**Kick-off memo: myoelectric hand with below-elbow socket**

The regional health service's limb clinics are tendering for a powered right-hand prosthesis for adults who have lost the hand below the elbow. It is worn all day, works from muscle signals in the forearm, and comes with its socket. The wearers have a sound left hand. We plan for 250 a year. The tender's ceiling leaves a works cost of 4,000 dollars, before fitting.

**What wearers must do**
- Take a power grip, a key grip and a three-finger pinch, point, and set the palm at any angle.
- Grip with at least 130 N, summed over the four fingers at their middle joints.
- Close from flat hand to fist within 1.5 s.
- Carry 35 kg hooked in the fingers, drawing no current.
- Knock an outstretched finger on a door frame without damage.
- Take the hand off in seconds, without tools, even with a flat battery.

**Size and mass**
- Palm at most 90 mm wide, thumb excluded.
- At most 210 mm from the wrist joint to the open middle fingertip.
- Complete arm with battery at most 1.2 kg.

**What it fits**
- Reference limb: 75 mm across the elbow bones, ending 120 mm beyond the elbow's axis. Each wearer's limb differs.
- The elbow must still bend 110 degrees with an upper arm 80 mm thick.
- Two of the clinics' standard electrodes, 27 x 18 x 10 mm, against the skin.
- 7.4 V nominal supply, to suit the clinics' test sets. Charging is by USB-C, off the limb.

**Environment and standards**
Sweat, skin contact, and dry indoor and outdoor use. IEC 60601-1 applies, and IEC 60601-1-2 with 8 kV contact discharge. No wires may show outside. Clinics must be able to replace a digit, the battery or the socket without scrapping the rest.

Layout, materials, processes and suppliers are open.

## Design

**1. What the fingers have to bear**

- Grip: 130 N / 4 = 32.5 N a finger. At 40 mm from the knuckle that is 1.3 N m.
- Carrying: 343 N / 4 = 86 N a finger. I take the handle as lying 48 mm out, just past the middle joint: 4.1 N m, at rest.
- Leaning on the open thumb: 100 N at 82 mm = 8.2 N m, at rest.
- Across the wrist: 150 N on the fingers, 153 mm ahead of the front bearing, gives 23 N m.

Holding asks three times the torque of gripping, and with no current. That decides the drive.

**2. A drive that holds without current**

Each digit gets its own motor, so that one finger can point while the others close. Three last stages compete.

- *Planetary head and bevel gears.* Nothing in it locks, so the carried 4.1 N m would run back to the motor, and each digit would need a brake.
- *Lead screw and crank.* Over 90 degrees the lever falls to 71% at both ends, and one end is the fist. A 10 mm crank makes up for it but needs 14 mm of stroke behind the knuckle, out of little spare length.
- *Worm and wheel.* The lever is 7 mm at every angle. A single-start worm of module 0.7 and 8.4 mm pitch diameter has a lead angle of atan(0.7 / 8.4) = 4.8 degrees, which locks while friction stays above about 0.08.

The worm wins, and pays in efficiency: I reckon with 27%. A 13 mm motor with a 64:1 head and a 20-tooth wheel gives 6.2 x 64 x 0.73 x 20 x 0.27 = 1,560 mN m. Speed is 16,000 / 1,280 = 12.5 rpm, or 75 degrees a second.

The wheel is hardened stainless 420. The carried load puts an estimated 1,170 MPa on its flanks, too much for bronze. The worm is hard-chromed and the wheel brass-plated against scuffing.

**3. Keeping the worm's load off the gearhead**

At the finger's 1.8 N m peak the mesh pushes 1,800 / 7 = 257 N along the worm. A thrust bearing passes this to the gearhead's case. Side load goes into two bronze bushes, one at each end of the thread. The gearhead's shaft has play all round in the worm and only turns it, by two flats.

**4. Four motors abreast in the palm**

The 44 mm gearmotor is longer than the 39 mm first finger link, so it lies in the back of the hand. Knuckles stand 19.2 mm apart and fan by 3 degrees. The motors converge toward the wrist and still clear each other by almost 3 mm at their back ends. A 90 mm palm would take 16 mm motors, but those weigh about half as much again, at the far end of the arm, and the torque is already there.

All five digits share one drive housing, worm, wheel and set of bushes. That makes 1,250 of each a year instead of several short runs, which the cost aim needs.

**5. Fingers that curl and give way**

A second motor for the middle joint has no room. A bowed steel link from the housing bends that joint 101 degrees while the knuckle turns 90.

A locked worm cannot yield to a blow, so the finger must. The wheel's pin drives two 1.5 mm spring-steel side plates through curved slots. Grip presses the pin on the slot's end; a blow on the back of the finger folds it up to 30 degrees, and a flat spiral spring returns it.

**6. A thumb set by the other hand**

Key grip and pinch need the thumb in two places. A sixth motor would add about 25 g, a bridge and a lead. The wearer has a sound hand, so the thumb swings 68 degrees by hand between two sprung detents, and only its flexion is driven. Its motor lies inside the thumb, and the worm walks round a wheel fixed to the swing bracket. A soft pin in that wheel shears at about 12 N m, above the 8.2 N m lean.

**7. A wrist that turns and comes off**

Two 6804 ball bearings have their rows 17 mm apart. The rear one takes 23 / 0.017 = 1,350 N and the front one 150 N more, against 2,450 N static. Three sprung balls click every 15 degrees. A threaded coupling would need several turns to undo; six lugs behind six claws need a 4 mm pull on a latch and a 30 degree turn.

The chassis is 7075. Its floor under the board is 3.5 mm, so a keel deepens it to 10 mm near the wrist.

**8. Limb, battery and wiring**

The socket is separate from the forearm shell, so a clinic can renew it when the limb changes. Its wings close above the elbow bones, and four M4 screws hold it in the shell. The two-cell 7.4 V, 2,000 mAh pack (78 g) sits in the forearm, nearer the elbow than the hand would put it.

A four-contact coaxial plug passes supply and both muscle signals through the turning wrist. Each motor has its own eight-wire lead and plug. The thumb's runs through a guard and a grommet, with slack for both motions.

**How the pieces are made**

- *Covers, socket and forearm shell:* PA12, sintered from powder. Fifteen designs at a guessed 5,000 dollars a mould would add 300 dollars an arm in the first year, and the socket differs for each wearer.
- *Housings, chassis, thumb mount and frame:* 7075, milled. Bush seats and gearhead register are reamed in line.
- *Side plates, links, tip cores:* laser-cut, holes reamed in a jig. This asks for flat pieces.
- *Worms, wheels, pins, bushes, wrist plug, ring, insert and spacers:* turned; the wheels are then hobbed. Worms and joint pins are hardened and ground.
- *Swing bracket and wrist latch:* stainless 420, milled.
- *Pads and power key:* NBR, pressed in two-part moulds.
- *Springs:* wound from round or flat stainless wire.
- *Boards and panel film:* FR4, etched and reflowed; polycarbonate, laser-cut.
- *Bought:* gearmotors, bearings, coaxial plug, electrodes, battery, dowels, screws.

**Assembly and service**

1. Press the nose bush into each housing, slide in the worm, press in the back bush, then screw in the gearmotor with its thrust bearing and peeled shim.
2. Stack wheel, plates, spring, link and tip core; drop on the finger's shell and pin the middle joint.
3. Pin each finger to its housing, under its cap.
4. Build the thumb on its bracket and mount.
5. Screw the chassis to the wrist plug; add thumb, board and fingers.
6. Close the palm, fit the fingertips, then close thumb and back.
7. Fit wrist balls, insert, bearings, spacers and circlips.
8. Bond the wrist ring into the forearm; add latch, battery, panel and socket.
9. Push the hand in and turn it until the latch clicks.

With back cover and palm cover off and its lead unplugged, two screws from below free a finger module. The battery comes out behind the socket.

**Check against the brief**

| Target | Verdict |
|---|---|
| Grip 130 N | Met by calculation: 1.55 N m / 40 mm x 4 = 155 N, at every knuckle angle |
| Fist in 1.5 s | Met by calculation: 90 / 75 = 1.2 s; thumb 60 / 50 = 1.2 s |
| 35 kg without current | To be tested. The worm's thrust, 4.1 / 0.007 = 586 N, is about the thrust bearing's static rating even if the fingers share evenly, so a stronger one is needed; the socket's hold on the limb also needs proof, and may call for a strap above the elbow, which isn't in the model |
| Grips | Met by layout: separate drives, two thumb positions |
| Palm at any angle | Missed in part: the wrist turns endlessly, but holds only every 15 degrees, and there up to an estimated 1.6 N m. To ask the buyer before release: will steps of 15 degrees do, which leave the palm at most 7.5 degrees off? If not, a friction brake must replace the balls, and may cost length; its torque and room have to be worked out, and the model doesn't have it |
| Knocked finger | To be tested; folds 30 degrees under a blow on its back or tip. From the side or the palm it can't fold, and the load on plates and pins has to be worked out |
| Hand off in seconds, without tools or power | Met by layout: latch, 30 degree turn, pull; the time with one hand is to be tested |
| Worn all day | Not shown: 2,000 mAh / 60 mA = 33 h idle, but each closing and opening takes 2.5 A x 2.4 s = 1.7 mAh; the clinics have to say how many grips fill a day |
| Palm 90 mm | Met: 80 mm |
| Length 210 mm | Met: about 190 mm |
| Mass 1.2 kg | Met on estimate: the budget is 940 g, and a piece-by-piece sum nearer 1,060 g; to be weighed |
| Limb, 110 degree elbow | To be tested at fitting; estimated 120 degrees |
| Electrodes, 7.4 V, USB-C off the limb | Met: two pockets for 27 x 18 x 10 mm, electrodes for 5 to 19 V, a two-cell pack; a connected charger cuts the drives |
| No wires outside | Met, but for the thumb's lead between guard and thumb, which is to be checked over its whole travel |
| Replaceable digit, battery, socket | Met for battery and socket; a digit is to be tried, above all a finger that has jammed shut over the palm cover |
| Sweat and skin contact | To be tested; the electrodes are sealed. Plain steel would rust, so the detents' springs and balls, the circlips, pins and screws are stainless. Such wire is 14% less stiff, so the thumb's detent springs are pressed in by 3.15 mm and the wrist's by 2.3 mm, for 36 and 17 N a ball. The four wrist screws bear an estimated 1,000 N each, and in class A2-70 yield at 2,260 N; their preload is still to be set. The ball bearings stay in plain bearing steel under grease, for stainless ones carry less |
| IEC 60601-1, 8 kV discharge | To be tested; a discharge can reach every pin of the USB port, so its CC lines are clamped as well as its data lines |
| 4,000 dollars | Not costed; the parts list must be priced before release. Served by the common drive, printed covers, laser-cut plates and hand-set thumb |

Weak spots:
- A 100 N lean on the thumb loads its thrust bearing to twice its rating and will mark the races. The shared housing must make room for a larger one.
- A side load of 10 to 20 N can click the thumb out of position. It needs stiffer springs or a lock on the hub.
- The wrist coupling fits only this arm.
- The finger joints are open to dirt and water. Seals for them have yet to be designed.

The gravest: a locked worm doesn't let go when power fails in a grip. The wearer could only take the hand off at the wrist, and another person's hand would stay clamped in the fingers. So every worm has a hexagon socket in its nose, behind a 3 mm hole in the knuckle cap or thumb shell. A 1.5 mm key, turned to the left, opens the digit by 18 degrees a turn. For a finger at its peak the mesh takes 257 N x 4.2 mm x tan(9.1 - 4.8 degrees) = 0.08 N m; with bushes, gearhead and motor I estimate 0.15 N m, which has to be tested. The key comes with the arm and the wearer must carry it: without it the hand stays clamped, and a wearer whose own sound hand is caught needs a helper. That hazard stays open: the arm needs a clip for the key within reach, and a release that works without a free hand, and has neither so far.

design.py (build123d, millimetres) builds the pieces and their assembly, and ends with product, the parts list, where each made piece names the folder of its shop programs. Its other words: bodies: what moves as one, the first standing still; joins: how the copies of a body hold; joints: a tree, each at 0 in the pose drawn; stops: copies that meet at the end of a range; loops: pins that close a linkage; couples: gears, screws, belts and cables; followers: pushed along until they touch; springs: their two ends; order: each copy with the way it comes from, and how far; show: about six seconds of the product at work; stands: false if it is held, hung or bolted down; mounted: what a wall, door or bench holds; carries: the load of its use; yearly: how many are made in a year; spec: the ratings, loads, sizes and flows of such a product; drives: what moves each axis; tools: tool points with their payload; harnesses: wires and cables with their ends, holds and runs, cut to length; tolerances: datums, sizes and fits that matter, by piece. Part 1 of 4:

FILE: design.py
"""Right multi-grip myoelectric hand with five worm drives, on a below-elbow socket."""
import math
from bisect import bisect
from functools import cache
from itertools import accumulate

from build123d import *


# Hand frame: X from the wrist to the fingers, Y toward the thumb, Z out of the back of the hand.
# Rows of a sculpted body: x, y from, y to, z from, z to, fullness (above, below), height of the widest line.

HEIGHT, PITCH, ROLL = 69.6, 10, 0
FLEXION = {"index": 80, "middle": 87, "ring": 89, "little": 89}
THUMB_OPEN = 12.5

# ---- back cover and palm
HAND_ROWS = ((0, -23.5, 23.5, -23.5, 23.5, 2, 0),
             (8, -26.5, 27, -23, 21.5, (2.2, 2.5), -1),
             (20, -31.5, 32, -22.5, 18.5, (2.6, 3), -3),
             (36, -35.5, 35.5, -21.5, 17, (3.2, 3.3), -3),
             (58, -38.5, 38.5, -16.5, 16, (4, 4), -3),
             (76, -40, 40, -15.5, 15.3, (4.6, 4.4), -3),
             (90, -40, 40, -15.5, 15, (4.6, 4.4), -3))
PALM_END = (5, "flat")
COVER_WALL, RUBBER, PALM_WALL, LIP, LIP_FROM = 1.5, 1.7, 1.3, 2, 24
FLANK = 0.45  # the cover's sides are flattened by this much, which leaves a crease along each
CREASE = ((30, 4.5), (95, 7))  # x, z of the fine line along the top of each flat
SEAM = ((-5, -8.5), (48, -4), (100, -4))  # x, z of the joint between back cover and palm
SCOOP_FROM, SCOOP_TO, SCOOP_R = (17, 39, -21), (44, 40.5, -23), 16.7  # the hollow that the thumb's root lies in
SKIRT, SKIRT_INSIDE = (12, 47, 21), 25.7  # x from, x to, y from: here the back cover carries the hollow's upper wall
RECESS = ((5, 50), (5, 8, 11), (43, 7, 22), (59, 21, 12), (59, 50))  # where the palm rubber leaves room for the thumb
RECESS_RIM = (0.4, 4.4, 0.2)  # a raised band along the recess: from and to so far inside it, and so far under the rubber's face
PALM_GROOVES = (((10, 1), (36, 1), (58, 9)), ((13, -10), (40, -9), (60, 0)), ((18, -21), (43, -19), (62, -9)))
CUFF_X = 3.5  # a groove sets off a band of the rubber round the wrist
PALM_RIBS, RIB_GAP = range(64, 85, 4), 1.8
GROOVE_W, GROOVE_DEPTH = 1.2, 0.6
COVER_SCREWS = ((21, 23, 7), (21, -23, 7), (63, 17.2, 11), (63, -17.2, 11))  # x, y, z under the head
PALM_SCREWS = ((9.5, 0), (72, 17.7), (72, -17.7))

# ---- finger modules: x, y, z of the knuckle pin, and how far the module fans out
KNUCKLES = {"index": (100, 28.8, -6, 4.5), "middle": (101, 9.6, -5, 1.5), "ring": (100, -9.6, -5, -1.5), "little": (97, -28.8, -6.5, -4.5)}
KNUCKLE_RANGE, RELIEF, RELIEF_SLOT = 90, 30, 32
PHALANX, TIP_REST, TIP_BEND, TIP_END = 39, 12, 20, 22
LONG_TIP, SHORT_TIP = 24, 16  # from the middle joint to the fixed bend
CAP_ROWS = ((-17, -9.1, 9.1, -24, 19.5, (2.6, 8), 8), (-2, -9.1, 9.1, -24, 19.4, (2.6, 8), 8), (3, -9.1, 9.1, -24, 18.5, (2.6, 8), 8),
            (7, -9, 9, -24, 16.6, (2.5, 8), 8), (9.2, -8, 8, -24, 14, (2.4, 8), 8), (10.2, -6, 6, -24, 11, (2.4, 8), 8))
CAP_BACK, CAP_SCREW_X = -15.5, -12.5
CAP_SIDE = ((CAP_BACK, 22), (CAP_BACK, 1.5), (-6.5, -7.6, 7), (7.6, -7.6, 7.5), (7.6, 3, 5), (11, 9), (11, 22))
PHALANX_ROWS = ((7, -9, 9, -14, 8.8, (3.6, 6), -1), (22, -8.4, 8.4, -14, 8.2, (2.7, 6), -1),
                (37, -8.1, 8.1, -14, 7.5, (3, 6), -1), (48, -8.1, 8.1, -14, 7.5, (3, 6), -1))
PHALANX_ROOT, PHALANX_FLOOR, CHANNEL, HOOD, BARREL_R, HOOD_R = 8.1, -5.5, 5, 4.1, 7.2, 5.9
HOOD_GROOVE, HOOD_NOTCHES, FINE_GROOVE = (30.5, 6.9), (35, 3), (0.5, 0.3)  # x and floor; x and y; width and depth
PAD_FROM, PAD_TO, PAD_W, PAD_T, PAD_KEY = 10.5, 25.5, 16, 3, 1.5
TIP_ROWS = ((-20, -7.7, 7.7, -7.2, 7.2, 2.6, 0), (-12, -7.3, 7.3, -6.7, 6.4, 2.4, 0), (0, -6.9, 6.9, -6.2, 5.7, 2.3, 0))
TIP_DOME, TIP_ROOT, TIP_BEND_R, TIP_ROOT_ROW = (7, "dome"), 7.8, 16, (-7.9, 7.9, -7.6, 7.3, 2.8, 0)
TIP_RIBS, TIP_NOTCHES = (9.5, 11.5, 13.5), (8, 5.2, 4.2)  # x of the ribs; x, y and floor of the notch on each side of the shield
TIP_SCREW_X, TIP_SCREW_SEAT, TIP_SCREW_L = 11.75, 4.6, 6
THIMBLE, FLAP, FLAP_Z, PEG_D, PEG_L = 10, 19, -3, 6, 6  # the rubber fingertip and the peg that it sits on

# ---- worm drive, in a frame on the knuckle pin
MODULE, TEETH, WORM_D, WHEEL_W, BACKLASH, PRESSURE = 0.7, 20, 8.4, 4, 0.1, 20  # the platings take 0.03 of the backlash
LEAD = math.pi * MODULE
LEAD_ANGLE = math.degrees(math.atan(MODULE / WORM_D))
WORM_Z = (MODULE * TEETH + WORM_D) / 2
THICKER, ROOT_ROUND = 0.25, 0.2  # the wheel's teeth take this much from the thread, which makes their roots equally thick; rise of the round root
WORM_OD, WORM_ROOT, WORM_GAP = WORM_D + 2 * MODULE, WORM_D - 2.5 * MODULE, 0.5 + THICKER
WORM_BACK, THREAD_FROM, THREAD_TO, WORM_END, WORM_HUB, WORM_JOURNAL = -11, -5, 3.2, 6.8, 5.46, 2.96
END_FLOAT, END_SHIM_T = 0.1, 0.5  # the float is set by peeling the shim behind the thrust bearing
WORM_BORE, WORM_FLATS, FLATS_FROM, FLATS_TO, CHIP_ROOM = 3.2, 2.3, -8.5, -4, 1  # a clear bore round the gearhead's shaft, then a double D
BORE_POINT = FLATS_FROM + 0.3 * WORM_BORE  # that bore's 118 degree cone leads the shaft into the double D
WHEEL_OD, THROAT_R = 15.9, WORM_D / 2 - MODULE
LEAD_IN = 0.3
MOTOR_D, MOTOR_L, THUMB_MOTOR_L, NOSE_D, NOSE_PITCH, NOSE_L = 13, 44, 37, 11, 0.75, 5
REGISTER_D, REGISTER_L, REGISTER_PLAY = 11.5, 2, 0.02  # H7/g6: it centres the gearhead, and the thread only holds it
SHAFT_D, SHAFT_FLATS, SHAFT_END = 3, 2.2, FLATS_TO - 0.4
SIDE_LEAD = (-44, 7.8)  # x, y of the outlet on the thumb's motor
SHIM_T = 0.4  # peeled to 0.1 ... 0.8 in leaves of 0.05, each of which turns that outlet by 24 degrees
THRUST_D, THRUST_W = 8, 3.5  # thrust ball bearing F3-8M
NOSE_BUSH_D, NOSE_FLANGE_D, BORE_END = 5, 7, 4
BACK_BUSH_D, BACK_BUSH_BORE, BACK_BUSH_L, BACK_COLLAR_D = 10, 5.5, 5, 10.25  # the worm goes in through this bush's seat
NOSE_CORE, BACK_SEAT_FROM, BACK_SEAT_TO, WORM_ROOM = 10.3, -10.2, -5.7, 10.25  # the seat lies between the nose's core hole and the worm's room
HOUSING_W, HOUSING_BACK, HOUSING_FRONT, HOUSING_TOP, HOUSING_STEP, CHEEK_LOW = 16, -20, 7, 18, -5, -5
SLOT_SIDES, SLOT_BACK, SLOT_TOP, SLOT_R = (-5.4, 6.4), -11, 7.2, 2.1  # the thicker cheek carries the link's pin
LEDGE_X, LEDGE_Z = -7.1, 5  # a step in the fork's roof, which stops a digit that is shut
HEEL = ((-6.4, -1), (-7.9, 3), (-7.9, LEDGE_Z), (0, LEDGE_Z))  # as it lies against the ledge
FOOT_W, FOOT_T, FOOT_BACK, FOOT_SCREWS = 10, 4.5, -36, (-25.5, -32.5)
HOUSING_SIDE = ((FOOT_BACK, 0), (-8, 0, 4), (-3, CHEEK_LOW, 4), (HOUSING_FRONT, CHEEK_LOW, 6), (HOUSING_FRONT, 20), (FOOT_BACK, 20))
NOSE_TAP_L, REGISTER_DEPTH = NOSE_L + 1.2, REGISTER_L + 0.2

# ---- linkage
PIN_D, PIN_PLAY, PIN_HEAD, PIN_HEAD_T, PIN_TAP, PIN_CORE, PIN_TAP_L, DOWEL = 3, 0.04, 4, 0.8, 1.6, 1.25, 4, 2
PIN_KEY, PIN_KEY_DEPTH, PIN_KEY_PILOT = 1.5, 1.5, 1.8  # hexagon socket in the head of a joint pin, and in the nose of a worm
KEY_HOLE = 3  # in the cap or thumb shell, in front of the worm's socket
LINK_PIN, PIN_PRESS, GRIND = 3, 0.01, 0.1  # m6 dowels go into holes reamed this much under size; stock a side for grinding
BUSH_D, COLLAR_D, PRESS, SIDE_PLAY = 4, 4.6, 0.03, 0.1
BUSH_BORE = PIN_D + 0.02  # it closes by this much when the bush is pressed in
PLATE_T, PLATE_Y, PLATE_HEAD, PLATE_EYE = 1.5, 2.15, 6.6, 3.4
OVERRUN, SHOULDER_FROM = 1.5, 4.3  # metal stops lie so many degrees outside the controller's range
DRIVE_R, STAY, STAY_D, DRIVE_SLOT, SLOT_END_PLAY = 4.3, (11, 4.15), 3.2, 2.2, 0.02
DRIVE_TURN = 4 * 360 / TEETH  # the wheel's pin lies four teeth past the last one that carries the grip
ANCHOR_SEAT, ANCHOR_PRESS, DRIFT_D = 4, 0.02, 2
ANCHOR, CRANK, CRANK_ANGLE = (4, 4), 5.1, 50  # the link's pin in the housing, and its pin on the tip
LINK_T, LINK_Y, LINK_EYE, LINK_HOLE = 1.5, SLOT_SIDES[0] + SIDE_PLAY, 2.7, LINK_PIN + 0.05
LINK_L = math.dist(ANCHOR, (PHALANX + CRANK * math.cos(math.radians(CRANK_ANGLE)), -CRANK * math.sin(math.radians(CRANK_ANGLE))))
CORE_T, CORE_HEAD, CORE_TANG, CORE_L = 4, 5.5, 5, 16
COLLARS = [PLATE_Y + PLATE_T + SIDE_PLAY - abs(y) for y in SLOT_SIDES]
LINK_BUSH, SPRING_BUSH = (((BUSH_D - 0.2, PLATE_T), (BUSH_D + PRESS, PLATE_T - LEAD_IN), (BUSH_D + PRESS, 0), (COLLAR_D, 0),
                           (COLLAR_D, z + LEAD_IN), (COLLAR_D - 2 * LEAD_IN, z)) for z in COLLARS)
DOWEL_Y = SLOT_SIDES[1] - SIDE_PLAY - 10  # drive pin and stay pin reach across the return spring
TRUNNION_D, TRUNNION_END = BUSH_D - PIN_PLAY, PLATE_Y + PLATE_T
COIL_T, COIL_W, COIL_Y, COIL_TAIL, HOOK_ANGLE = 0.8, 2.5, 5, 1.5, 110  # flat wire; its middle; the leg past the stay pin; the hook round the wheel's pin
COIL_RADII = (6.6, 6.15, 5.7, 5.25, 4.8, 4.35, 2.7)  # half turns of the spiral, from the outside in; the last lies on the bush
COIL_POCKET, COIL_POCKET_R, COIL_POCKET_TOP = (-8, 2.5, 3), 1.6, 7.7  # back, front and inner side of the spiral's room in the fork's roof
SPRING_ROOM = (13.5, 6.6)  # x and y to which the phalanx is hollowed for spring and stay pin
COIL_PRELOAD = 59  # degrees: with friction, the pointing finger pushes 5 N end-on before it folds

# ---- thumb, in the frame of its drive: the tip lies toward -x
SWING_AXIS, SWING_SIDE, SWING_RANGE, SWING_ARM = (23, 14.5, -13.7), 22, 68, 18.5
SWING_YAW, SWING_DIP = 7, 2.8  # the axis leans toward the index, so that the opposed thumb meets it pad to pad
THUMB_SHUT, THUMB_RANGE = 5, 60
THUMB_ROWS = ((-51, -12, 12.5, -4, 21.5, (2.2, 2.4)), (-35, -12.5, 13.6, -7, 22, (2.2, 2.7)), (-18, -13, 14.8, -10, 22, (2.3, 2.7)),
              (-4, -13, 14.6, -7.5, 22, (2.3, 2.7)), (10.5, -13, 14.6, -7, 22, (2.3, 2.7)))
THUMB_END, THUMB_WALL = (11, "flat"), 1.4
CATCH, CATCH_X, CATCH_Z = ((-1.65, 12), (-1.65, -2.4), (-0.45, -2.4), (0.35, -0.8), (0.35, -0.05), (-0.45, -0.05), (-0.45, 12)), -2.8, (16.6, 18.8)
GUARD_L, GUARD_W, GUARD_FROM, GUARD_TO, GUARD_WALL = 8, 12.4, 6.5, 12, 1
THUMB_TIP_ROWS = ((-47, -11, 6, -6.8, 6.8, 2.3), (-32, -11, 8, -8.2, 8.2, 2.3), (-20, -11.2, 10, -9.8, 9.8, 2.3),
                  (-10, -11.6, 11.5, -11.4, 11.6, 2.3), (0, -11.8, 12.2, -12.4, 12.5, 2.3))  # along its bent centre line
THUMB_SEAM, THUMB_BEND, THUMB_BEND_R, THUMB_BEND_FROM = -51.3, 38, 24, 1.5
THUMB_DOME, THUMB_SCREW, THUMB_SOCKET = (9, "dome"), (-60.5, 12), (8.7, 10)
THUMB_BANDS = (-2.3, -4.3)  # fine grooves ahead of the seam
THUMB_PAD_LINE = ((24, -6.8), (0, -2.2))  # from the very tip: the plane that the rubber pad is bonded to
NAIL_LINE = ((24, 10), (18, 6.9, 8), (-1, 3.6), (-1, 10))
FRAME_W = 8
FRAME_SIDE = ((-22, 0), (-22, -4.5), (-36, -4.5, 3), (-47, 0, 5), (-70, 0, 1.5), (-70, 4.8, 1.5), (-63, 14.6, 2), (-58, 14.6, 1), (-58, 3.5, 2.2),
              (-38.5, FOOT_T, 1), (-38.5, 0, 2.2))
BRACKET_W, HUB_R, SWING_SHAFT, TAIL_R, TAIL_W = 13, 5, 4, 6.9, 4
EAR_SHOULDER, EAR_FROM = ((2.4, 5.6, 3), (4.4, SLOT_TOP), (5.9, SLOT_TOP), (6.8, 6.2)), 11  # as it lies under the housing's nose
FORK = (SLOT_SIDES[0] + SIDE_PLAY, SLOT_SIDES[1] - SIDE_PLAY)
HUB_BORE = SWING_SHAFT + 0.05
TAIL_ANGLE = 90 + SWING_SIDE + SWING_RANGE / 2
DIMPLE_ANGLES = (180 + SWING_SIDE, 180 + SWING_SIDE + SWING_RANGE)
LUG_T, LUG_R, LUG_ROUND, LUG_GAP = 4, 3.5, 3, 13.2
MOUNT_BACK, MOUNT_ROUND, MOUNT_NOSE, MOUNT_CORNER, MOUNT_HOLES = -19.7, 5, -5.3, 1.7, ((-6.5, -11.5), (7.5, -11.5))  # from the swing axis

# ---- detents
BALL_D, DIMPLE_DEPTH, DETENT_BORE, SPRING_D = 4, 1.8, 4.1, 3.9
THUMB_DETENT_BORE, THUMB_SPRING_D = 4.15, 4
SPRING_WIRE, SPRING_L, SPRING_FREE, SPRING_COILS = 0.8, 11.3, 14.45, 9.5  # the thumb's: 11.5 N/mm, 36 N on a seated ball
BALL_RISE = BALL_D / math.sqrt(2) - DIMPLE_DEPTH  # a seated ball's centre over the face
CLICKS, CLICK_R, WRIST_BALLS = 24, 14.5, (0, 90, 180)  # the bores pass above the chassis's slot
WRIST_SPRING = (0.7, 9.3, 11.6, 8.5)  # wire, fitted and free length, coils: 17 N on a seated ball; with friction the wrist holds 1.6 N m
BALL_NEST, WRIST_NEST = (math.sqrt(BALL_D ** 2 - (d - 2 * wire) ** 2) / 2 for d, wire in ((THUMB_SPRING_D, SPRING_WIRE), (SPRING_D, WRIST_SPRING[0])))
DETENT_DEPTH = BALL_RISE + BALL_NEST + SPRING_L
THUMB_BALLS = (-2, 3)  # along the swing axis; the thumb holds 0.43 N m, with friction 0.8

# ---- chassis and main board
CHASSIS_LOW, CHASSIS_FLOOR, CHASSIS_TOP, BAY_FROM, BAY_TO = -10, -6.5, -4, 12.5, 60
CHASSIS_BACK = 2
CHASSIS_PLAN = ((CHASSIS_BACK, -16), (7, -16, 4), (19, -25.5, 5), (36, -27, 20), (62, -31, 20), (75.5, -31, 2), (75.5, -17, 4), (78.8, -13, 2),
                (78.8, 31, 2), (62, 31, 20), (42, 25.5, 20), (19, 25.5, 5), (7, 16, 4), (CHASSIS_BACK, 16))
# A keel under the board's bay and a deep root carry the fingers' moment to the wrist: 120 MPa at most under the rated load
KEEL_LOW, KEEL_STEP, BOSS_ROOM = -16.5, -14, 6.8
KEEL_PLAN = ((CHASSIS_BACK, -11), (8, -11, 4), (16, -19, 5), (36, -19, 3), (36, -6, 3), (11.5, -6, 3.2), (11.5, 11, 2), (CHASSIS_BACK, 11))
KEEL_RUN_OUT = ((30, -19), (50, -19, 3), (50, -6, 3), (30, -6))
WRIST_SCREWS = ((12.8, -7), (-12.8, -7), (6, -13.3), (-6, -13.3))
STOP_HALF = TAIL_R * math.sin(math.radians(SWING_RANGE / 2)) + TAIL_W / 2 * math.cos(math.radians(SWING_RANGE / 2))
PIN_POCKET = (22, -5.5, 5.5, 16)  # x, y, length, width
GROMMET_AT, GROMMET_D, GROMMET_BORE = (39.7, 15.5), 9.6, 3.1  # the hole passes the plug of the thumb's lead
STOP_WINDOW = (BRACKET_W + 5, 2 * STOP_HALF)  # its sides stop the thumb's swing
WINDOW_R, PIN_POCKET_Z, SINK_D, SLOT_PLAY = 2.2, -8.7, 5.7, 0.03
BOARD_Z, BOARD_T, BOARD_SCREWS, POST_D = -5.5, 1, ((17, -16), (56, -24), (56, 24)), 4.5
BOARD_PLAN = ((13.5, -19.5, 1.5), (25, -19.5, 1.5), (28.3, -27.5, 1.5), (59.3, -27.5, 1.5), (59.3, 27.5, 1.5), (46, 27.5, 1.5), (46, 10.2, 1.5), (34, 10.2, 1.5),
              (34, 25.4, 1.5), (26.5, 25.4, 1.5), (24, 20.4, 1.5), (13.5, 20.4, 1.5))
FINGER_PLUGS, THUMB_PLUG = [(30.3, 19.5 - 11.9 * k) for k in range(4)], (50, 15.5)
AERIAL, AERIAL_AT, AERIAL_PLUG = (20, 7, 0.8), (21, 4, 15.2), (31.5, -24.7)

# ---- wrist, along X
NECK_D, FLANGE_D, FLANGE_FROM, FLANGE_TO, PLUG_FRONT, NECK_BACK = 38, 45, -1.5, -0.2, 6, -6.7
WRIST_FACE, RING_D, RING_LIP = -7, 51.5, -8.2
WRIST_BORE, WRIST_OD, WRIST_W, BEARING_X = 20, 32, 7, -10  # ball bearings 6804
BEARING_GAP = 10
CLIP_X, CLIP_T, CLIP_GROOVE, JOURNAL_END = BEARING_X - 2 * WRIST_W - BEARING_GAP, 1.2, 1.3, -37.5
SHAFT_GROOVE_D, BORE_GROOVE_D = 19, 33.7  # grooves to DIN 471 20 and DIN 472 32, for spiral rings: lugs would meet as the wrist turns
SHOULDER_D, COAX_D, COAX_ROOM, COAX_SEAT, COAX_THREAD = 23, 12, 15, -24, 10
INNER_SPACER, OUTER_SPACER = (WRIST_BORE + 0.2, SHOULDER_D), (WRIST_OD - 3, WRIST_OD - 0.2)
# Quick release: slide the latch toward the elbow, turn the hand 30 degrees and draw it off.
INSERT_D, INSERT_WAIST, RING_BORE, CLAW_TIP_D = 36.4, (34.4, -31, -17), 36.5, 37.5
LUGS, LUGS_D, LUGS_BACK, LUGS_FRONT, CLAW_W, CLAW_ROOT_D, BAYONET_PLAY, BAYONET_R = 6, 42.4, -12, -9.5, 4.2, 43, 0.05, 1.05
RING_BODY_D, RING_TAIL_D, RING_STEP, RING_WEB, RING_END = 47.4, 40.5, -34.5, -41, -44
RING_GROOVES, RING_GROOVE_W, RING_GROOVE_D = (-19, -32), 3, 44
LATCH_ANGLE, LATCH_FRONT, LATCH_L, LATCH_W, LATCH_SLOT, LATCH_R, LATCH_TRAVEL = 150, -8.3, 14.5, 5, 5.1, 1.55, 4
LATCH_LOW, LATCH_TOP, KNOB_TOP, KNOB_L = 19.25, 23.55, 27.2, 5.5
LATCH_SPRING = (0.5, 10, 12.6, 8)  # wire, fitted and free length, coils: 4.5 to 11.5 N
LATCH_POCKET, LATCH_WINDOW = 5.3, 6.3  # widths in the ring and in the shell
LID_W, LID_T, LID_BACK, LID_SCREW_X, LID_SCREW_R, LID_SCREW_ANGLE = 19, 1.5, -36, -24.5, 26.6, 13.5  # the latch's cover

# ---- forearm, in a frame turned so that the power panel faces +Z
PANEL_ANGLE = 33  # from the thumb's side toward the back
FOREARM = ((-226, 46.4), (-195, 43.3), (-168, 40), (-115, 33.7), (-78, 30.2), (-40, 27.6), (RING_LIP, 26))  # x, radius
# The elbow turns about y at ELBOW_X, toward +Z. Shell and socket are scooped at its crease, so that an upper arm of 80 bends past 120 degrees
ELBOW_X = -260
SHELL_TRIM = ((0, -60), (-222, -60), (-222, 9, 12), (-187.5, 28, 16), (-172, 60), (0, 60))
FOREARM_WALL, BRIM, BRIM_R = 2, 3, 2
BRIM_SCREWS, BRIM_PAD, BRIM_HEAD = ((-190, 42.1, 64), (-212, 44.4, 128)), 2.4, 9.4  # x, radius and angle of each pair; wall under the head
# The socket is 75 wide inside at the elbow bones; its wings close to 64 above them, and flare out again at their ends
SOCKET_ROWS = ((-304, -38.5, 38.5, -30, 72, 2.4, 12), (-284, -34.5, 34.5, -37, 68, 2.4, 10), (ELBOW_X, -40, 40, -42, 58, 2.3, 3), (-228, -38.5, 38.5, -41, 44, 2.1),
               (-202, -34.5, 34.5, -40, 39, 2.1), (-178, -32, 32, -36, 31, 2.1), (-165, -30, 30, -34, 25, 2), (-135, -28, 28, -32, 22, 2))
SOCKET_TRIM = ((-120, -55), (-274, -55), (-276, -28, 20), (-274, -8, 12), (-296, 10, 14), (-289, 36, 12), (ELBOW_X, 28, 25), (-230, 8.5, 14),
               (-190, 30.5, 13), (-176, 60), (-120, 60))
ROLL_D, ROLL_OUT = 4.8, 0.7  # the rolled edge against the skin, and how far its middle lies beyond the trim
SOCKET_DOME, SOCKET_WALL, GUIDE_RING, LEAD_NOTCH = (22, "dome"), 2, (-174, -172), 12
ELECTRODE, ELECTRODE_AT, ELECTRODE_TILT = (27, 18, 10), (-197, 30.2, 0), 6.5
ELECTRODE_JACK, ELECTRODE_JACK_Z = (2.6, 4.2, 3), 6.7  # takes a JST SH plug of three pins
ELECTRODE_R, ELECTRODE_LEGS, SEAL_CORD, SEAL_GAP, SEAL_ROOM = 3, 5, 1.5, 1.2, 2
BATTERY, BATTERY_X, BATTERY_Z, CRADLE_WALL = (53, 34, 20), -80.5, -6, 1.5
PACK_PLAY, HOOK_L, HOOK_W, BARB = 0.35, 19, 7, 0.75
PANEL_L, PANEL_W, PANEL_R, PANEL_AT, PANEL_TILT, PANEL_RIM = 53, 24, 6, (-135, 0, 37.5), 6.5, 4.5
PANEL_BOARD, PANEL_BOARD_Z, PANEL_SCREWS = (49, 20), -9, ((20.6, 6.1), (-9.3, -6.3))
SWITCH_H, KEY_GAP = 5, 0.3
USB_HOOD = (13.8, 7.4, 2.5)  # takes the largest USB Type-C hood, 12.35 x 6.5
PRY_NOTCH = (6, 0.7)  # diameter and depth of the notch in the bezel's front end
USB_SHELL, USB_MOUTH, USB_TONGUE, USB_H = (8.94, 3.16), (8.34, 2.56), (6.69, 0.7), 7.2  # USB Type-C receptacle, upright
BUTTON_X, BUTTON_D, LIGHTS, LIGHT_D, USB_X = 15, 8, (7, 1.8, -3.4, -8.6), 2, -17
MEMBRANE, MEMBRANE_X = (34, 15, 0.5), 4.5

# ---- frames
HAND = Pos(0, 0, HEIGHT) * Rot(Z=-90) * Rot(Y=PITCH) * Rot(X=ROLL)
ALONG, ACROSS = Rot(Y=90), Rot(X=-90)  # lay a turned piece's axis along x, or along y
FLAT = Rot(X=90)  # stand a flat piece in the x-z plane, its thickness toward -y
WRIST = Location(Plane.YZ)
LOCK = WRIST * Rot(Z=LATCH_ANGLE)
SEATS = [Pos(x, y, z) * Rot(Z=fan) for x, y, z, fan in KNUCKLES.values()]
MOUNT = Pos(SWING_AXIS) * Rot(Z=SWING_YAW) * Rot(Y=SWING_DIP)
MOUNT_FACE = Rot(Y=-SWING_DIP) * Pos(0, 0, CHASSIS_LOW - SWING_AXIS[2])  # the chassis's underside, seen from the mount
MOUNT_SCREWS = [tuple((MOUNT * MOUNT_FACE * Pos(x, y)).position)[:2] for x, y in MOUNT_HOLES]
SWING = MOUNT * Rot(X=-90 - SWING_SIDE) * Rot(Z=180)
THUMB = SWING * Pos(0, 0, SWING_ARM) * Rot(Y=THUMB_OPEN)
ARM = Rot(X=PANEL_ANGLE - 90)
PANEL = Pos(PANEL_AT) * Rot(Y=PANEL_TILT)
ELECTRODES = [Pos(ELECTRODE_AT[0], s * ELECTRODE_AT[1], ELECTRODE_AT[2]) * Rot(Z=-s * ELECTRODE_TILT) * Rot(X=-s * 90) for s in (1, -1)]
BRIM_PLACES = [Rot(X=s * angle) * Pos(x, 0, r) for x, r, angle in BRIM_SCREWS for s in (1, -1)]
LID_SCREWS = [Rot(Z=s * LID_SCREW_ANGLE) * Pos(LID_SCREW_R, 0, LID_SCREW_X) * ALONG for s in (1, -1)]
PRINT_PLAY, SCATTER = 0.15, 0.25  # a side, between a printed piece and the metal in it; how far a printed face may stray
CUT, KEEP = Mode.SUBTRACT, Mode.INTERSECT


# ---------------------------------------------------------------- plain features
def polar(r, degrees):
    return r * math.cos(math.radians(degrees)), r * math.sin(math.radians(degrees))


def outline(corners):
    """A face through corners (x, y) or (x, y, radius)."""
    turn = sum(a[0] * b[1] - b[0] * a[1] for a, b in zip(corners, (*corners[1:], corners[0])))
    face = Face(Wire.make_polygon([c[:2] for c in (corners if turn > 0 else corners[::-1])]))
    for c in corners:
        if len(c) > 2:
            face = face.fillet_2d(c[2], [face.vertices().sort_by_distance((*c[:2], 0))[0]])
    return face


def prism(face, plane, start, end):
    """A face laid on a plane and drawn out from start to end along its normal."""
    return Solid.extrude(plane.offset(start) * face, plane.z_dir * (end - start))


def side(corners, y0, y1):
    """An outline in x and z, from y0 to y1."""
    return prism(outline(corners), Plane.XZ, -y1, -y0)


def block(x0, x1, y0, y1, z0, z1):
    return Solid.make_box(x1 - x0, y1 - y0, z1 - z0, Plane((x0, y0, z0)))


def rod(d, a, b):
    way = Vector(b) - Vector(a)
    return Solid.make_cylinder(d / 2, way.length, Plane(a, z_dir=way))


def rod_x(d, y, z, x0, x1):
    return rod(d, (x0, y, z), (x1, y, z))


def rod_y(d, x, z, y0, y1):
    return rod(d, (x, y0, z), (x, y1, z))


def rod_z(d, x, y, z0, z1):
    return rod(d, (x, y, z0), (x, y, z1))


def sink(d, at, way):
    """A 90 degree countersink, d across at its mouth."""
    return Solid.make_cone(d / 2 + 0.2, 0, d / 2 + 0.2, Plane(Vector(at) - Vector(way) * 0.2, z_dir=way))


def mouth(d, at, way):
    """The lead-in of a bore."""
    return sink(d + 2 * LEAD_IN, at, way)


def swung(corners, degrees):
    """Corners turned about their origin."""
    return [(*tuple(Vector(c[:2]).rotate(Axis.Z, degrees))[:2], *c[2:]) for c in corners]


def rounded_box(x0, x1, y0, y1, r):
    return outline(((x0, y0, r), (x1, y0, r), (x1, y1, r), (x0, y1, r)))


def turned(profile):
    """A piece turned about z from its half section (diameter, z)."""
    with BuildPart() as p:
        with BuildSketch(Plane.XZ):
            add(outline([(d / 2, z) for d, z in profile]))
        revolve(axis=Axis.Z)
    return p.part


def sleeve(bore, d, z0, z1):
    return turned(((bore, z0), (d, z0), (d, z1), (bore, z1)))


# ---------------------------------------------------------------- sculpted bodies
def section(x, y0, y1, z0, z1, n, mid):
    """The outline across X at x: y0 to y1 wide at height mid, z0 to z1 high, as full as n (above, below)."""
    y, half, edges = (y0 + y1) / 2, (y1 - y0) / 2, []
    for high, power in zip((z1 - mid, z0 - mid), n):
        turns = [k * math.pi / 400 for k in range(401)]
        rise = [abs(math.sin(t)) ** (2 / power) if 0 < k < 400 else 0 for k, t in enumerate(turns)]
        fine = [Vector(x, y + half * math.copysign(abs(math.cos(t)) ** (2 / power), math.cos(t)), mid + high * r) for t, r in zip(turns, rise)]
        run = [0, *accumulate((b - a).length for a, b in zip(fine, fine[1:]))]
        spots = [(bisect(run, s := run[-1] * k / 12) - 1, s) for k in range(1, 12)]
        points = [fine[0], *(fine[i] + (fine[i + 1] - fine[i]) * ((s - run[i]) / (run[i + 1] - run[i])) for i, s in spots), fine[-1]]
        ways = [Vector(0, 0, way * high).normalized() * (run[-1] / 12) for way in (1, -1)]
        edges.append(Edge.make_spline(points, ways, parameters=list(range(13)), scale=False))
    return Wire(edges)


def rounded(row, depth, how):
    """Rows that close an end over depth: a "dome", a barrel about "y", or "flat" with an edge of that radius."""
    x, y0, y1, z0, z1, n, mid = row
    y, out = (y0 + y1) / 2, []
    for f in (0.12, 0.2, 0.3, 0.4, 0.5, 0.6, 0.7, 0.8, 0.87, 0.93, 0.97, 0.99, 1):
        fy, fz = {"dome": (f, f), "y": (1, f), "flat": (1, 1)}[how]
        edge = abs(depth) * (1 - f) * (how == "flat")
        out.append((x + depth * (1 - math.sqrt(1 - f * f)), y + (y0 - y) * fy + edge, y + (y1 - y) * fy - edge,
                    mid + (z0 - mid) * fz + edge, mid + (z1 - mid) * fz - edge, n, mid))
    return out


def even(rows, count):
    """Rows at even steps, on curves that pass through the given ones and never overshoot them."""
    flat = [(*r[:5], *(r[5] if isinstance(r[5], tuple) else (r[5], r[5])), r[6]) for r in rows]
    steps = [math.hypot(b[0] - a[0], max(abs(v - u) for u, v in zip(a[1:5], b[1:5]))) for a, b in zip(flat, flat[1:])]
    rates = [[(v - u) / h for u, v in zip(a, b)] for a, b, h in zip(flat, flat[1:], steps)]
    slopes = [rates[0], *([2 * p * q / (p + q) if p * q > 0 else 0 for p, q in zip(a, b)] for a, b in zip(rates, rates[1:])), rates[-1]]
    out = []
    for i in range(count):
        s, k = i * sum(steps) / (count - 1), 0
        while k < len(steps) - 1 and s > steps[k]:
            s, k = s - steps[k], k + 1
        t, h = s / steps[k], steps[k]
        r = [(1 + 2 * t) * (1 - t) ** 2 * a + t * (1 - t) ** 2 * h * p + t * t * (3 - 2 * t) * b + t * t * (t - 1) * h * q
             for a, b, p, q in zip(flat[k], flat[k + 1], slopes[k], slopes[k + 1])]
        out.append((*r[:5], (r[5], r[6]), r[7]))
    return out


@cache
def body(rows, wall=0.0, start=None, end=None, count=20, spine=None):
    """A smooth solid along X through rows; with wall, the room inside it, which runs past an open end.
    A spine gives the frame at each x, for a body that bends."""
    rows = [(*r[:6], r[6] if len(r) > 6 else (r[3] + r[4]) / 2) for r in rows]
    if wall:
        near = [(rows[max(k - 1, 0)], rows[min(k + 1, len(rows) - 1)]) for k in range(len(rows))]
        rows = [(r[0], *(r[i] + wall * math.hypot(1, (b[i] - a[i]) / (b[0] - a[0])) * (1 if i % 2 else -1) for i in range(1, 5)), *r[5:])
                for r, (a, b) in zip(rows, near)]
    for way, how in ((1, start), (-1, end)):
        first, rest = (rows[0], rows[1:]) if way > 0 else (rows[-1], rows[-2::-1])
        first = (first[0] + way * (wall if how else -abs(wall) / 4), *first[1:])
        rows = ((rounded(first, way * max(how[0] - wall, 1), how[1]) if how else [first]) + rest)[::way]
    return Solid.make_loft([spine(r[0]) * section(0, *r[1:]) if spine else section(*r) for r in even(rows, count)])


# ---------------------------------------------------------------- worm drive
def housing_section(more=0.0, low=CHEEK_LOW):
    half, top = HOUSING_W / 2 + more, HOUSING_TOP + more
    return outline(((-half, low), (half, low), (half, top, 6.5 + more), (-half, top, 6.5 + more)))


def nose_section(more=0.0, low=CHEEK_LOW):
    half, top, shoulder = HOUSING_W / 2 + more, WORM_Z + 3.9 + more, 9 + more
    return outline(((-half, low), (half, low), (half, shoulder), (2 + more, top), (-2 - more, top), (-half, shoulder)))


def fork_plan(back):
    return rounded_box(back, 20, *SLOT_SIDES, SLOT_R)


def coil_pocket():
    return rounded_box(*COIL_POCKET, SLOT_SIDES[1], COIL_POCKET_R)


def back_cone(d):
    """The place (diameter, x) on the lead-in of the back bush's seat, which the bush's collar stops in."""
    return d, BACK_SEAT_FROM - (d - BACK_BUSH_D) / 2


def make_drive_housing():
    half = HOUSING_W / 2
    with BuildPart() as p:
        with BuildSketch(Plane.YZ.offset(HOUSING_BACK)):
            add(housing_section())
        extrude(amount=HOUSING_STEP - HOUSING_BACK)
        with BuildSketch(Plane.YZ.offset(HOUSING_STEP)):
            add(nose_section())
        extrude(amount=HOUSING_FRONT - HOUSING_STEP)
        add(side(HOUSING_SIDE, -half - 1, half + 1), mode=KEEP)
        add(block(FOOT_BACK, HOUSING_BACK, -FOOT_W / 2, FOOT_W / 2, 0, FOOT_T))
        # fork for wheel, side plates and link, with the ledge and the return spring's pocket in its roof
        for back, top in ((SLOT_BACK, LEDGE_Z), (LEDGE_X, SLOT_TOP)):
            add(prism(fork_plan(back), Plane.XY, CHEEK_LOW, top), mode=CUT)
        add(prism(coil_pocket(), Plane.XY, CHEEK_LOW, COIL_POCKET_TOP), mode=CUT)
        left, right = SLOT_SIDES
        add(prism(outline(((left - 2 * LEAD_IN, CHEEK_LOW - LEAD_IN), (right + 2 * LEAD_IN, CHEEK_LOW - LEAD_IN), (right, CHEEK_LOW + LEAD_IN),
                           (left, CHEEK_LOW + LEAD_IN))), Plane.YZ, SLOT_BACK, HOUSING_FRONT), mode=CUT)
        # core hole, lead-in and seat of the back bush, and the worm's room
        add(Pos(0, 0, WORM_Z) * ALONG * stud(((NOSE_CORE, HOUSING_BACK), back_cone(NOSE_CORE), back_cone(BACK_BUSH_D), (BACK_BUSH_D, BACK_SEAT_TO),
                                              (WORM_ROOM, BACK_SEAT_TO), (WORM_ROOM, BORE_END))), mode=CUT)
        # M11 x 0.75 and the register for the gearhead's nose; seat of the nose bush
        add(rod_x(NOSE_D, 0, WORM_Z, HOUSING_BACK, HOUSING_BACK + NOSE_TAP_L), mode=CUT)
        for d, x0, x1 in ((REGISTER_D, HOUSING_BACK, HOUSING_BACK + REGISTER_DEPTH), (NOSE_BUSH_D, BORE_END, HOUSING_FRONT)):
            add(rod_x(d, 0, WORM_Z, x0, x1), mode=CUT)
            add(mouth(d, (x0, 0, WORM_Z), (1, 0, 0)), mode=CUT)
        # knuckle pin, link anchor with a hole to drive it out, M2 for the cap
        add(rod_y(PIN_D, 0, 0, -half, half), mode=CUT)
        for s in (1, -1):
            add(mouth(PIN_D, (0, s * half, 0), (0, -s, 0)), mode=CUT)
        add(rod_y(ANCHOR_SEAT, *ANCHOR, -half, 0), mode=CUT)
        add(mouth(ANCHOR_SEAT, (ANCHOR[0], -half, ANCHOR[1]), (0, 1, 0)), mode=CUT)
        add(rod_y(DRIFT_D, *ANCHOR, 0, half), mode=CUT)
        add(rod_y(2, CAP_SCREW_X, WORM_Z, -half, half), mode=CUT)
        for x in FOOT_SCREWS:
            add(rod_z(2.5, x, 0, 0, FOOT_T), mode=CUT)
    return p.part


def double_d():
    with BuildSketch() as s:
        Circle(WORM_BORE / 2)
        Rectangle(WORM_FLATS, WORM_HUB, mode=KEEP)
    return s.sketch.face()


def drilled(d, z0, z1):
    """A blind hole along z, with the drill's point beyond z1."""
    return turned(((0, z0), (d, z0), (d, z1), (0, z1 + 0.18 * d)))


def make_worm():
    """Single start, right-handed; its lead angle of 4.8 degrees holds the grip without current.
    Its journal runs in the nose bush and its hub in the back bush. The gearhead's shaft has play all round in it, and only drives it by two flats."""
    r0, r1, first = WORM_ROOT / 2, WORM_OD / 2 + 0.2, -3 * LEAD
    flank = (r1 - r0) * math.tan(math.radians(PRESSURE))
    gap = Plane.XZ * outline(((r0, first - WORM_GAP / 2), (r1, first - WORM_GAP / 2 - flank), (r1, first + WORM_GAP / 2 + flank), (r0, first + WORM_GAP / 2)))
    turn = Solid.sweep(gap, Wire([Edge.make_helix(LEAD, LEAD, WORM_D / 2, center=(0, 0, first))]), is_frenet=True)
    with BuildPart() as p:
        add(stud(((WORM_HUB - 2 * LEAD_IN, WORM_BACK), (WORM_HUB, WORM_BACK + LEAD_IN), (WORM_HUB, THREAD_FROM), (WORM_OD, THREAD_FROM),
                  (WORM_OD, THREAD_TO), (WORM_JOURNAL, THREAD_TO), (WORM_JOURNAL, WORM_END - LEAD_IN), (WORM_JOURNAL - 2 * LEAD_IN, WORM_END))))
        for k in range(5):
            add(Pos(0, 0, k * LEAD) * turn, mode=CUT)
        add(turned(((0, WORM_BACK), (WORM_BORE, WORM_BACK), (WORM_BORE, FLATS_FROM), (0, BORE_POINT))), mode=CUT)
        add(prism(double_d(), Plane.XY, FLATS_FROM, FLATS_TO), mode=CUT)
        add(drilled(WORM_FLATS + 0.05, WORM_BACK, FLATS_TO + CHIP_ROOM), mode=CUT)
        add(mouth(WORM_BORE, (0, 0, WORM_BACK), (0, 0, 1)), mode=CUT)
        # socket for the key that opens the digit by hand
        add(Pos(0, 0, WORM_END) * UNDER * drilled(PIN_KEY + 0.05, 0, PIN_KEY_PILOT), mode=CUT)
        with BuildSketch(Plane.XY.offset(WORM_END)):
            RegularPolygon(PIN_KEY / 2, 6, major_radius=False)
        extrude(amount=-PIN_KEY_DEPTH, mode=CUT)
    return p.part


NOSE_BUSH = ((NOSE_BUSH_D - 0.2, HOUSING_FRONT), (NOSE_BUSH_D + PRESS, HOUSING_FRONT - LEAD_IN), (NOSE_BUSH_D + PRESS, BORE_END),
             (NOSE_FLANGE_D, BORE_END), (NOSE_FLANGE_D, THREAD_TO + END_FLOAT))
BACK_BUSH = ((BACK_BUSH_D - 0.2, BACK_SEAT_TO), (BACK_BUSH_D + PRESS, BACK_SEAT_TO - LEAD_IN), back_cone(BACK_BUSH_D + PRESS),
             back_cone(BACK_COLLAR_D), (BACK_COLLAR_D, BACK_SEAT_TO - BACK_BUSH_L))
WHEEL_BUSH = ((BUSH_D - 0.2, WHEEL_W / 2), (BUSH_D + PRESS, WHEEL_W / 2 - LEAD_IN), (BUSH_D + PRESS, LEAD_IN - WHEEL_W / 2), (BUSH_D - 0.2, -WHEEL_W / 2))


def make_nose_bush():
    """Pressed in from the worm's bore up to its flange; it carries the worm's journal, and its thrust when opening, at 10 MPa."""
    return bush(NOSE_BUSH)


def make_back_bush():
    """Greased, and pressed in over the worm's hub up to its collar; it keeps the mesh's side load off the gearhead's shaft.
    A drift on the worm's journal pushes it out again."""
    with BuildPart() as p:
        add(bush(BACK_BUSH, BACK_BUSH_BORE))
        add(mouth(BACK_BUSH_BORE, (0, 0, BACK_SEAT_TO), (0, 0, -1)), mode=CUT)
    return p.part


def make_wheel_bush():
    return bush(WHEEL_BUSH)


def throat_rise(z):
    """How much further out the worm's pitch cylinder lies, z from the wheel's middle."""
    return WORM_D / 2 - math.sqrt((WORM_D / 2) ** 2 - z * z)

def tooth_gap(z):
    """The room between two teeth, z from the wheel's middle: an involute, shifted and turned to follow the worm's thread."""
    pitch_r, rise, angle = MODULE * TEETH / 2, throat_rise(z), math.radians(PRESSURE)
    base, root, top = pitch_r * math.cos(angle), pitch_r - 1.25 * MODULE + rise, WHEEL_OD / 2 + 0.1
    middle = 180 / TEETH + math.degrees(math.asin(2 * z / WORM_D)) / TEETH
    width = LEAD / 2 - THICKER + BACKLASH - 2 * rise * math.tan(angle) * (1 - 2 * rise / WORM_D)

    def half_gap(r):
        involute = [math.tan(a) - a for a in (angle, math.acos(min(base / r, 1)))]
        return math.degrees(width / 2 / pitch_r - involute[0] + involute[1])

    form = base + 0.7 * rise
    up, down = ([(*polar(r, middle + s * half_gap(r)), z) for r in (root + ROOT_ROUND, form, (form + top) / 2, top)] for s in (-1, 1))
    return Wire([Edge.make_three_point_arc(down[0], (*polar(root, middle), z), up[0]), Edge.make_line(*up[:2]), Edge.make_three_point_arc(*up[1:]),
                 Edge.make_line(up[3], down[3]), Edge.make_three_point_arc(*down[:0:-1]), Edge.make_line(down[1], down[0])])


def make_worm_wheel():
    """Throated, with hardened teeth (yield 1300 MPa), for it holds far more than it drives: 4.1 N m under a carried handle, 8.2 under a lean on the thumb.
    These give 1170 and 1650 MPa on the flanks, which dent at 2200, and 420 and 840 MPa at the root of a single tooth.
    It is brass-plated against scuffing, and runs on a chromed worm in MoS2 grease."""
    gap = Solid.make_loft([tooth_gap((WHEEL_W / 2 + 0.1) * k / 3) for k in range(-3, 4)])
    with BuildPart() as p:
        with BuildSketch(Plane.XZ):
            Rectangle(WHEEL_OD / 2, WHEEL_W, align=(Align.MIN, Align.CENTER))
            with Locations((WORM_Z, 0)):
                Circle(THROAT_R, mode=CUT)
        revolve(axis=Axis.Z)
        with PolarLocations(0, TEETH):
            add(gap, mode=CUT)
        for x, d in ((0, BUSH_D), (-DRIVE_R, DOWEL - PIN_PRESS)):
            add(rod_z(d, x, 0, -WHEEL_W, WHEEL_W), mode=CUT)
            add(mouth(d, (x, 0, WHEEL_W / 2), (0, 0, -1)), mode=CUT)
        add(mouth(BUSH_D, (0, 0, -WHEEL_W / 2), (0, 0, 1)), mode=CUT)
    return p.part


def make_joint_pin():
    """The head bears on one cheek. A key in its socket holds the pin while the M1.6 screw is tightened on the far end, so the fork isn't squeezed."""
    d, end = PIN_D - PIN_PLAY, HOUSING_W
    with BuildPart() as p:
        add(turned(((0, -PIN_HEAD_T), (PIN_HEAD, -PIN_HEAD_T), (PIN_HEAD, 0), (d, 0), (d, end - 0.5), (d - 0.5, end), (PIN_TAP, end),
                    (PIN_TAP, end - PIN_TAP_L), (PIN_CORE, end - PIN_TAP_L), (PIN_CORE, end - PIN_TAP_L - 1), (0, end - PIN_TAP_L - 1.3))))
        add(drilled(PIN_KEY + 0.05, -PIN_HEAD_T, PIN_KEY_PILOT - PIN_HEAD_T), mode=CUT)
        with BuildSketch(Plane.XY.offset(-PIN_HEAD_T)):
            RegularPolygon(PIN_KEY / 2, 6, major_radius=False)
        extrude(amount=PIN_KEY_DEPTH, mode=CUT)
    return p.part


# ---------------------------------------------------------------- finger
PLATE_HOLES = (((0, 0), BUSH_D), (STAY, DOWEL), ((PHALANX, 0), BUSH_D))


def make_side_plate():
    """The wheel's pin drives it at one end of the curved slot; a blow folds the finger along the slot.
    Its shoulder stops the open finger under the housing's nose; its heel stops the shut one under the ledge."""
    shoulder = swung(((HOUSING_FRONT - 0.5, SLOT_TOP), (SHOULDER_FROM, SLOT_TOP)), -OVERRUN)
    crank = linkage(KNUCKLE_RANGE + 4 * OVERRUN)[0] - TIP_REST + CRANK_ANGLE  # the slanted edge stays clear of the crank pin
    x, z = polar(LINK_PIN / 2, -90 - crank)
    run = (z - PHALANX_FLOOR) / math.tan(math.radians(crank))
    with BuildPart() as p:
        with BuildSketch():
            Circle(PLATE_HEAD)
            add(outline(((0, PHALANX_FLOOR), (PHALANX + x + run, PHALANX_FLOOR, 2), (PHALANX + x, z), (PHALANX, PLATE_EYE - 0.2), (14, PLATE_HEAD - 0.2, 10),
                         (HOUSING_FRONT + 0.7, PLATE_HEAD - 0.2), *shoulder, (SHOULDER_FROM - 1, PLATE_HEAD - 0.2), (0, PLATE_HEAD - 0.2))))
            add(outline(swung(HEEL, KNUCKLE_RANGE + OVERRUN)))
            with Locations((PHALANX, 0)):
                Circle(PLATE_EYE)
            SlotArc(relief_arc(), DRIVE_SLOT, mode=CUT)
        extrude(amount=PLATE_T)
        for at, d in PLATE_HOLES:
            add(rod_z(d, *at, 0, PLATE_T), mode=CUT)
            add(mouth(d, (*at, PLATE_T), (0, 0, -1)), mode=CUT)
    return p.part


def relief_arc():
    play = math.degrees(((DRIVE_SLOT - DOWEL) / 2 - SLOT_END_PLAY) / DRIVE_R)
    return Edge.make_three_point_arc(*(polar(DRIVE_R, 180 + DRIVE_TURN + a) for a in (play, RELIEF_SLOT / 2, RELIEF_SLOT - play)))


def bush(profile, bore=BUSH_BORE):
    return turned(((bore, profile[0][1]), *profile, (bore, profile[-1][1])))


def make_link_bush():
    return bush(LINK_BUSH)


def make_spring_bush():
    return bush(SPRING_BUSH)


TIP_BUSH = ((TRUNNION_D - 0.2, TRUNNION_END), (TRUNNION_D, TRUNNION_END - LEAD_IN), (TRUNNION_D, CORE_T / 2), (BUSH_D + PRESS, CORE_T / 2 - LEAD_IN),
            (BUSH_D + PRESS, LEAD_IN - CORE_T / 2), (COLLAR_D, -CORE_T / 2), (COLLAR_D, -CORE_T / 2 - 0.1), (TRUNNION_D, -CORE_T / 2 - 0.1),
            (TRUNNION_D, LEAD_IN - TRUNNION_END), (TRUNNION_D - 0.2, -TRUNNION_END))
STAY_PIN = ((DOWEL - 0.3, SLOT_SIDES[1] - SIDE_PLAY), (DOWEL + PRESS, SLOT_SIDES[1] - SIDE_PLAY - LEAD_IN), (DOWEL + PRESS, PLATE_Y), (STAY_D, PLATE_Y),
            (STAY_D, -PLATE_Y), (DOWEL + PRESS, -PLATE_Y), (DOWEL + PRESS, LEAD_IN - TRUNNION_END), (DOWEL - 0.3, -TRUNNION_END))
ANCHOR_PIN = ((LINK_PIN - 0.4, LINK_Y + LINK_T), (LINK_PIN, LINK_Y + LINK_T - 0.2), (LINK_PIN, SLOT_SIDES[0]), (ANCHOR_SEAT - 0.2, SLOT_SIDES[0]),
              (ANCHOR_SEAT + ANCHOR_PRESS, SLOT_SIDES[0] - 0.1), (ANCHOR_SEAT + ANCHOR_PRESS, LEAD_IN - HOUSING_W / 2), (ANCHOR_SEAT + 2 * LEAD_IN, -HOUSING_W / 2))


def make_tip_bush():
    """Pressed into the tip core up to its collar; its ends run in the two side plates, which take the link's tilt."""
    return bush(TIP_BUSH)


def stud(profile):
    return turned(((0, profile[0][1]), *profile, (0, profile[-1][1])))


def make_stay_pin():
    """Its shoulders set the gap between the side plates; its long end holds the return spring's leg."""
    return stud(STAY_PIN)


def make_anchor_pin():
    """Pressed into the housing's cheek up to its sunk head, and kept in by the cap; the link's 450 N put 270 MPa on the seat's edge."""
    return stud(ANCHOR_PIN)


def make_coupling_link():
    """Bowed to pass over the knuckle's bush when the fist is shut; it then pulls with up to 450 N."""
    with BuildPart() as p:
        with BuildSketch():
            add(outline(((0, -1.2), (4.5, -0.2, 8), (LINK_L, -1.7), (LINK_L, 1.1), (5, 2.7, 12), (0, 1.8))))
            with Locations((0, 0), (LINK_L, 0)):
                Circle(LINK_EYE)
                Circle(LINK_HOLE / 2, mode=CUT)
        extrude(amount=LINK_T)
    return p.part


CRANK_PIN = polar(CRANK, TIP_REST - CRANK_ANGLE)
CORE_HOLES = (((0, 0), BUSH_D), (CRANK_PIN, LINK_PIN - 2 * PIN_PRESS))


def make_tip_core():
    with BuildPart() as p:
        with BuildSketch():
            Circle(CORE_HEAD)
            with Locations((CORE_L / 2, 0)):
                RectangleRounded(CORE_L, CORE_TANG, 1.5)
            with Locations(CRANK_PIN):
                Circle(LINK_PIN)
        extrude(amount=CORE_T)
        for at, d in CORE_HOLES:
            add(rod_z(d, *at, 0, CORE_T), mode=CUT)
            add(mouth(d, (*at, CORE_T), (0, 0, -1)), mode=CUT)
        add(rod_y(2, TIP_SCREW_X, CORE_T / 2, -CORE_TANG, CORE_TANG), mode=CUT)
    return p.part


COIL_HOOK_R, COIL_ON_PIN = 2 * COIL_T, (DOWEL + COIL_T) / 2
COIL_ANGLE = 180 + DRIVE_TURN - math.degrees((COIL_HOOK_R - COIL_ON_PIN) / DRIVE_R)
COIL_WAY = Vector(polar(1, COIL_ANGLE))  # toward the hook's centre: the half turns meet on this line
COIL_ENDS = list(accumulate((2 * r * (-1) ** k for k, r in enumerate(COIL_RADII[:0:-1], 1)), initial=DRIVE_R - COIL_HOOK_R))[::-1]


def coil_leg():
    """Tip and root of the spring's leg, which runs from under the stay pin onto the outer turn, and the angle of that turn."""
    centre, span = COIL_WAY * (COIL_ENDS[0] - COIL_RADII[0]), COIL_RADII[0] + COIL_ON_PIN + PRESS / 2
    stay = Vector(STAY) - centre
    angle = math.degrees(math.atan2(stay.Y, stay.X) + math.acos(span / stay.length))
    root = centre + Vector(polar(COIL_RADII[0], angle))
    return root + Vector(polar(math.sqrt(stay.length ** 2 - span ** 2) + COIL_TAIL, angle - 90)), root, COIL_ANGLE - angle


def make_return_spring():
    """A spiral of flat wire round the knuckle's bush: its leg bears under the stay pin, and its inner end hooks round the wheel's pin."""
    tip, root, _ = coil_leg()
    with BuildPart() as p:
        with BuildLine() as path:
            last = Line(tip, root)
            for end in COIL_ENDS:
                last = TangentArc(last @ 1, COIL_WAY * end, tangent=last % 1)
            JernArc(last @ 1, last % 1, COIL_HOOK_R, -HOOK_ANGLE)
        with BuildSketch(Plane(tip, x_dir=(0, 0, 1), z_dir=root - tip)):
            Rectangle(COIL_W, COIL_T)
        sweep(path=path.wire())
    return p.part


def make_knuckle_cap():
    with BuildPart() as p:
        add(body(CAP_ROWS))
        add(side(CAP_SIDE, -12, 12), mode=KEEP)
        # room for housing and worm, open below
        add(prism(housing_section(0.1, -12), Plane.YZ, CAP_BACK - 1, HOUSING_STEP + 0.2), mode=CUT)
        add(prism(nose_section(0.1, -12), Plane.YZ, HOUSING_STEP, HOUSING_FRONT + 0.15), mode=CUT)
        add(rod_x(WORM_OD + 0.9, 0, WORM_Z, HOUSING_STEP, BORE_END), mode=CUT)
        add(rod_x(KEY_HOLE, 0, WORM_Z, HOUSING_FRONT, 12), mode=CUT)  # lets a key into the worm's nose
        # the open front of the joint
        add(prism(outline(((-7.2, -12), (7.2, -12), (7.2, 7.6, 1.5), (-7.2, 7.6, 1.5))), Plane.YZ, 0, 12), mode=CUT)
        add(block(0, 12, -HOUSING_W / 2 - 0.1, HOUSING_W / 2 + 0.1, -12, 4), mode=CUT)
        for x, z in ((0, 0), (CAP_SCREW_X, WORM_Z)):
            add(rod_y(PIN_HEAD + 2 * PRINT_PLAY, x, z, -12, 12), mode=CUT)
    return p.part


def make_phalanx_shell():
    """A channel that drops over the side plates, with a hood round the middle joint; its walls keep the crank pin in."""
    channel = ((0, -12), (PHALANX + 9, -12), (PHALANX + 9, -0.6), (PHALANX + 3, -0.6), (0, 8.2))
    with BuildPart() as p:
        with BuildSketch(Plane.XZ):
            add(outline(((PHALANX_ROOT, PHALANX_FLOOR), (PHALANX, PHALANX_FLOOR), (PHALANX, BARREL_R - 0.1), (PHALANX - 8, 10), (12.3, 10), (PHALANX_ROOT, 2.8))))
            with Locations((PHALANX, 0)):
                Circle(BARREL_R)
        extrude(amount=12, both=True)
        add(body(PHALANX_ROWS), mode=KEEP)
        add(side(channel, LINK_Y - 0.3, CHANNEL), mode=CUT)
        add(side(channel, 0, SPRING_ROOM[1]) & block(0, SPRING_ROOM[0], 0, 12, -12, 12), mode=CUT)
        add(side(((0, -2), (PHALANX + 12, -2), (PHALANX + 12, 10), (PHALANX, 0), (PHALANX, 4.6), (15, PLATE_HEAD), (0, PLATE_HEAD)), -HOOD, HOOD), mode=CUT)
        add(rod_y(2 * HOOD_R, PHALANX, 0, -HOOD, HOOD), mode=CUT)
        # rib that the side plates are bonded to
        add(block(14, PAD_TO, PRINT_PLAY - PLATE_Y, PLATE_Y - PRINT_PLAY, PHALANX_FLOOR + PAD_KEY, PLATE_HEAD + 0.3))
        add(rod_y(PIN_D + 2 * PRINT_PLAY, PHALANX, 0, -12, 12), mode=CUT)
        for s in (1, -1):
            add(rod_y(PIN_HEAD + 0.4, PHALANX, 0, s * HOUSING_W / 2, s * 12), mode=CUT)
        # a groove across the back, and two notches, where the hood begins
        x, floor = HOOD_GROOVE
        add(block(x, x + GROOVE_W, -12, 12, floor, 12), mode=CUT)
        for s in (1, -1):
            add(rod_z(2.4, HOOD_NOTCHES[0], s * HOOD_NOTCHES[1], floor - 0.6, 12), mode=CUT)
    return p.part
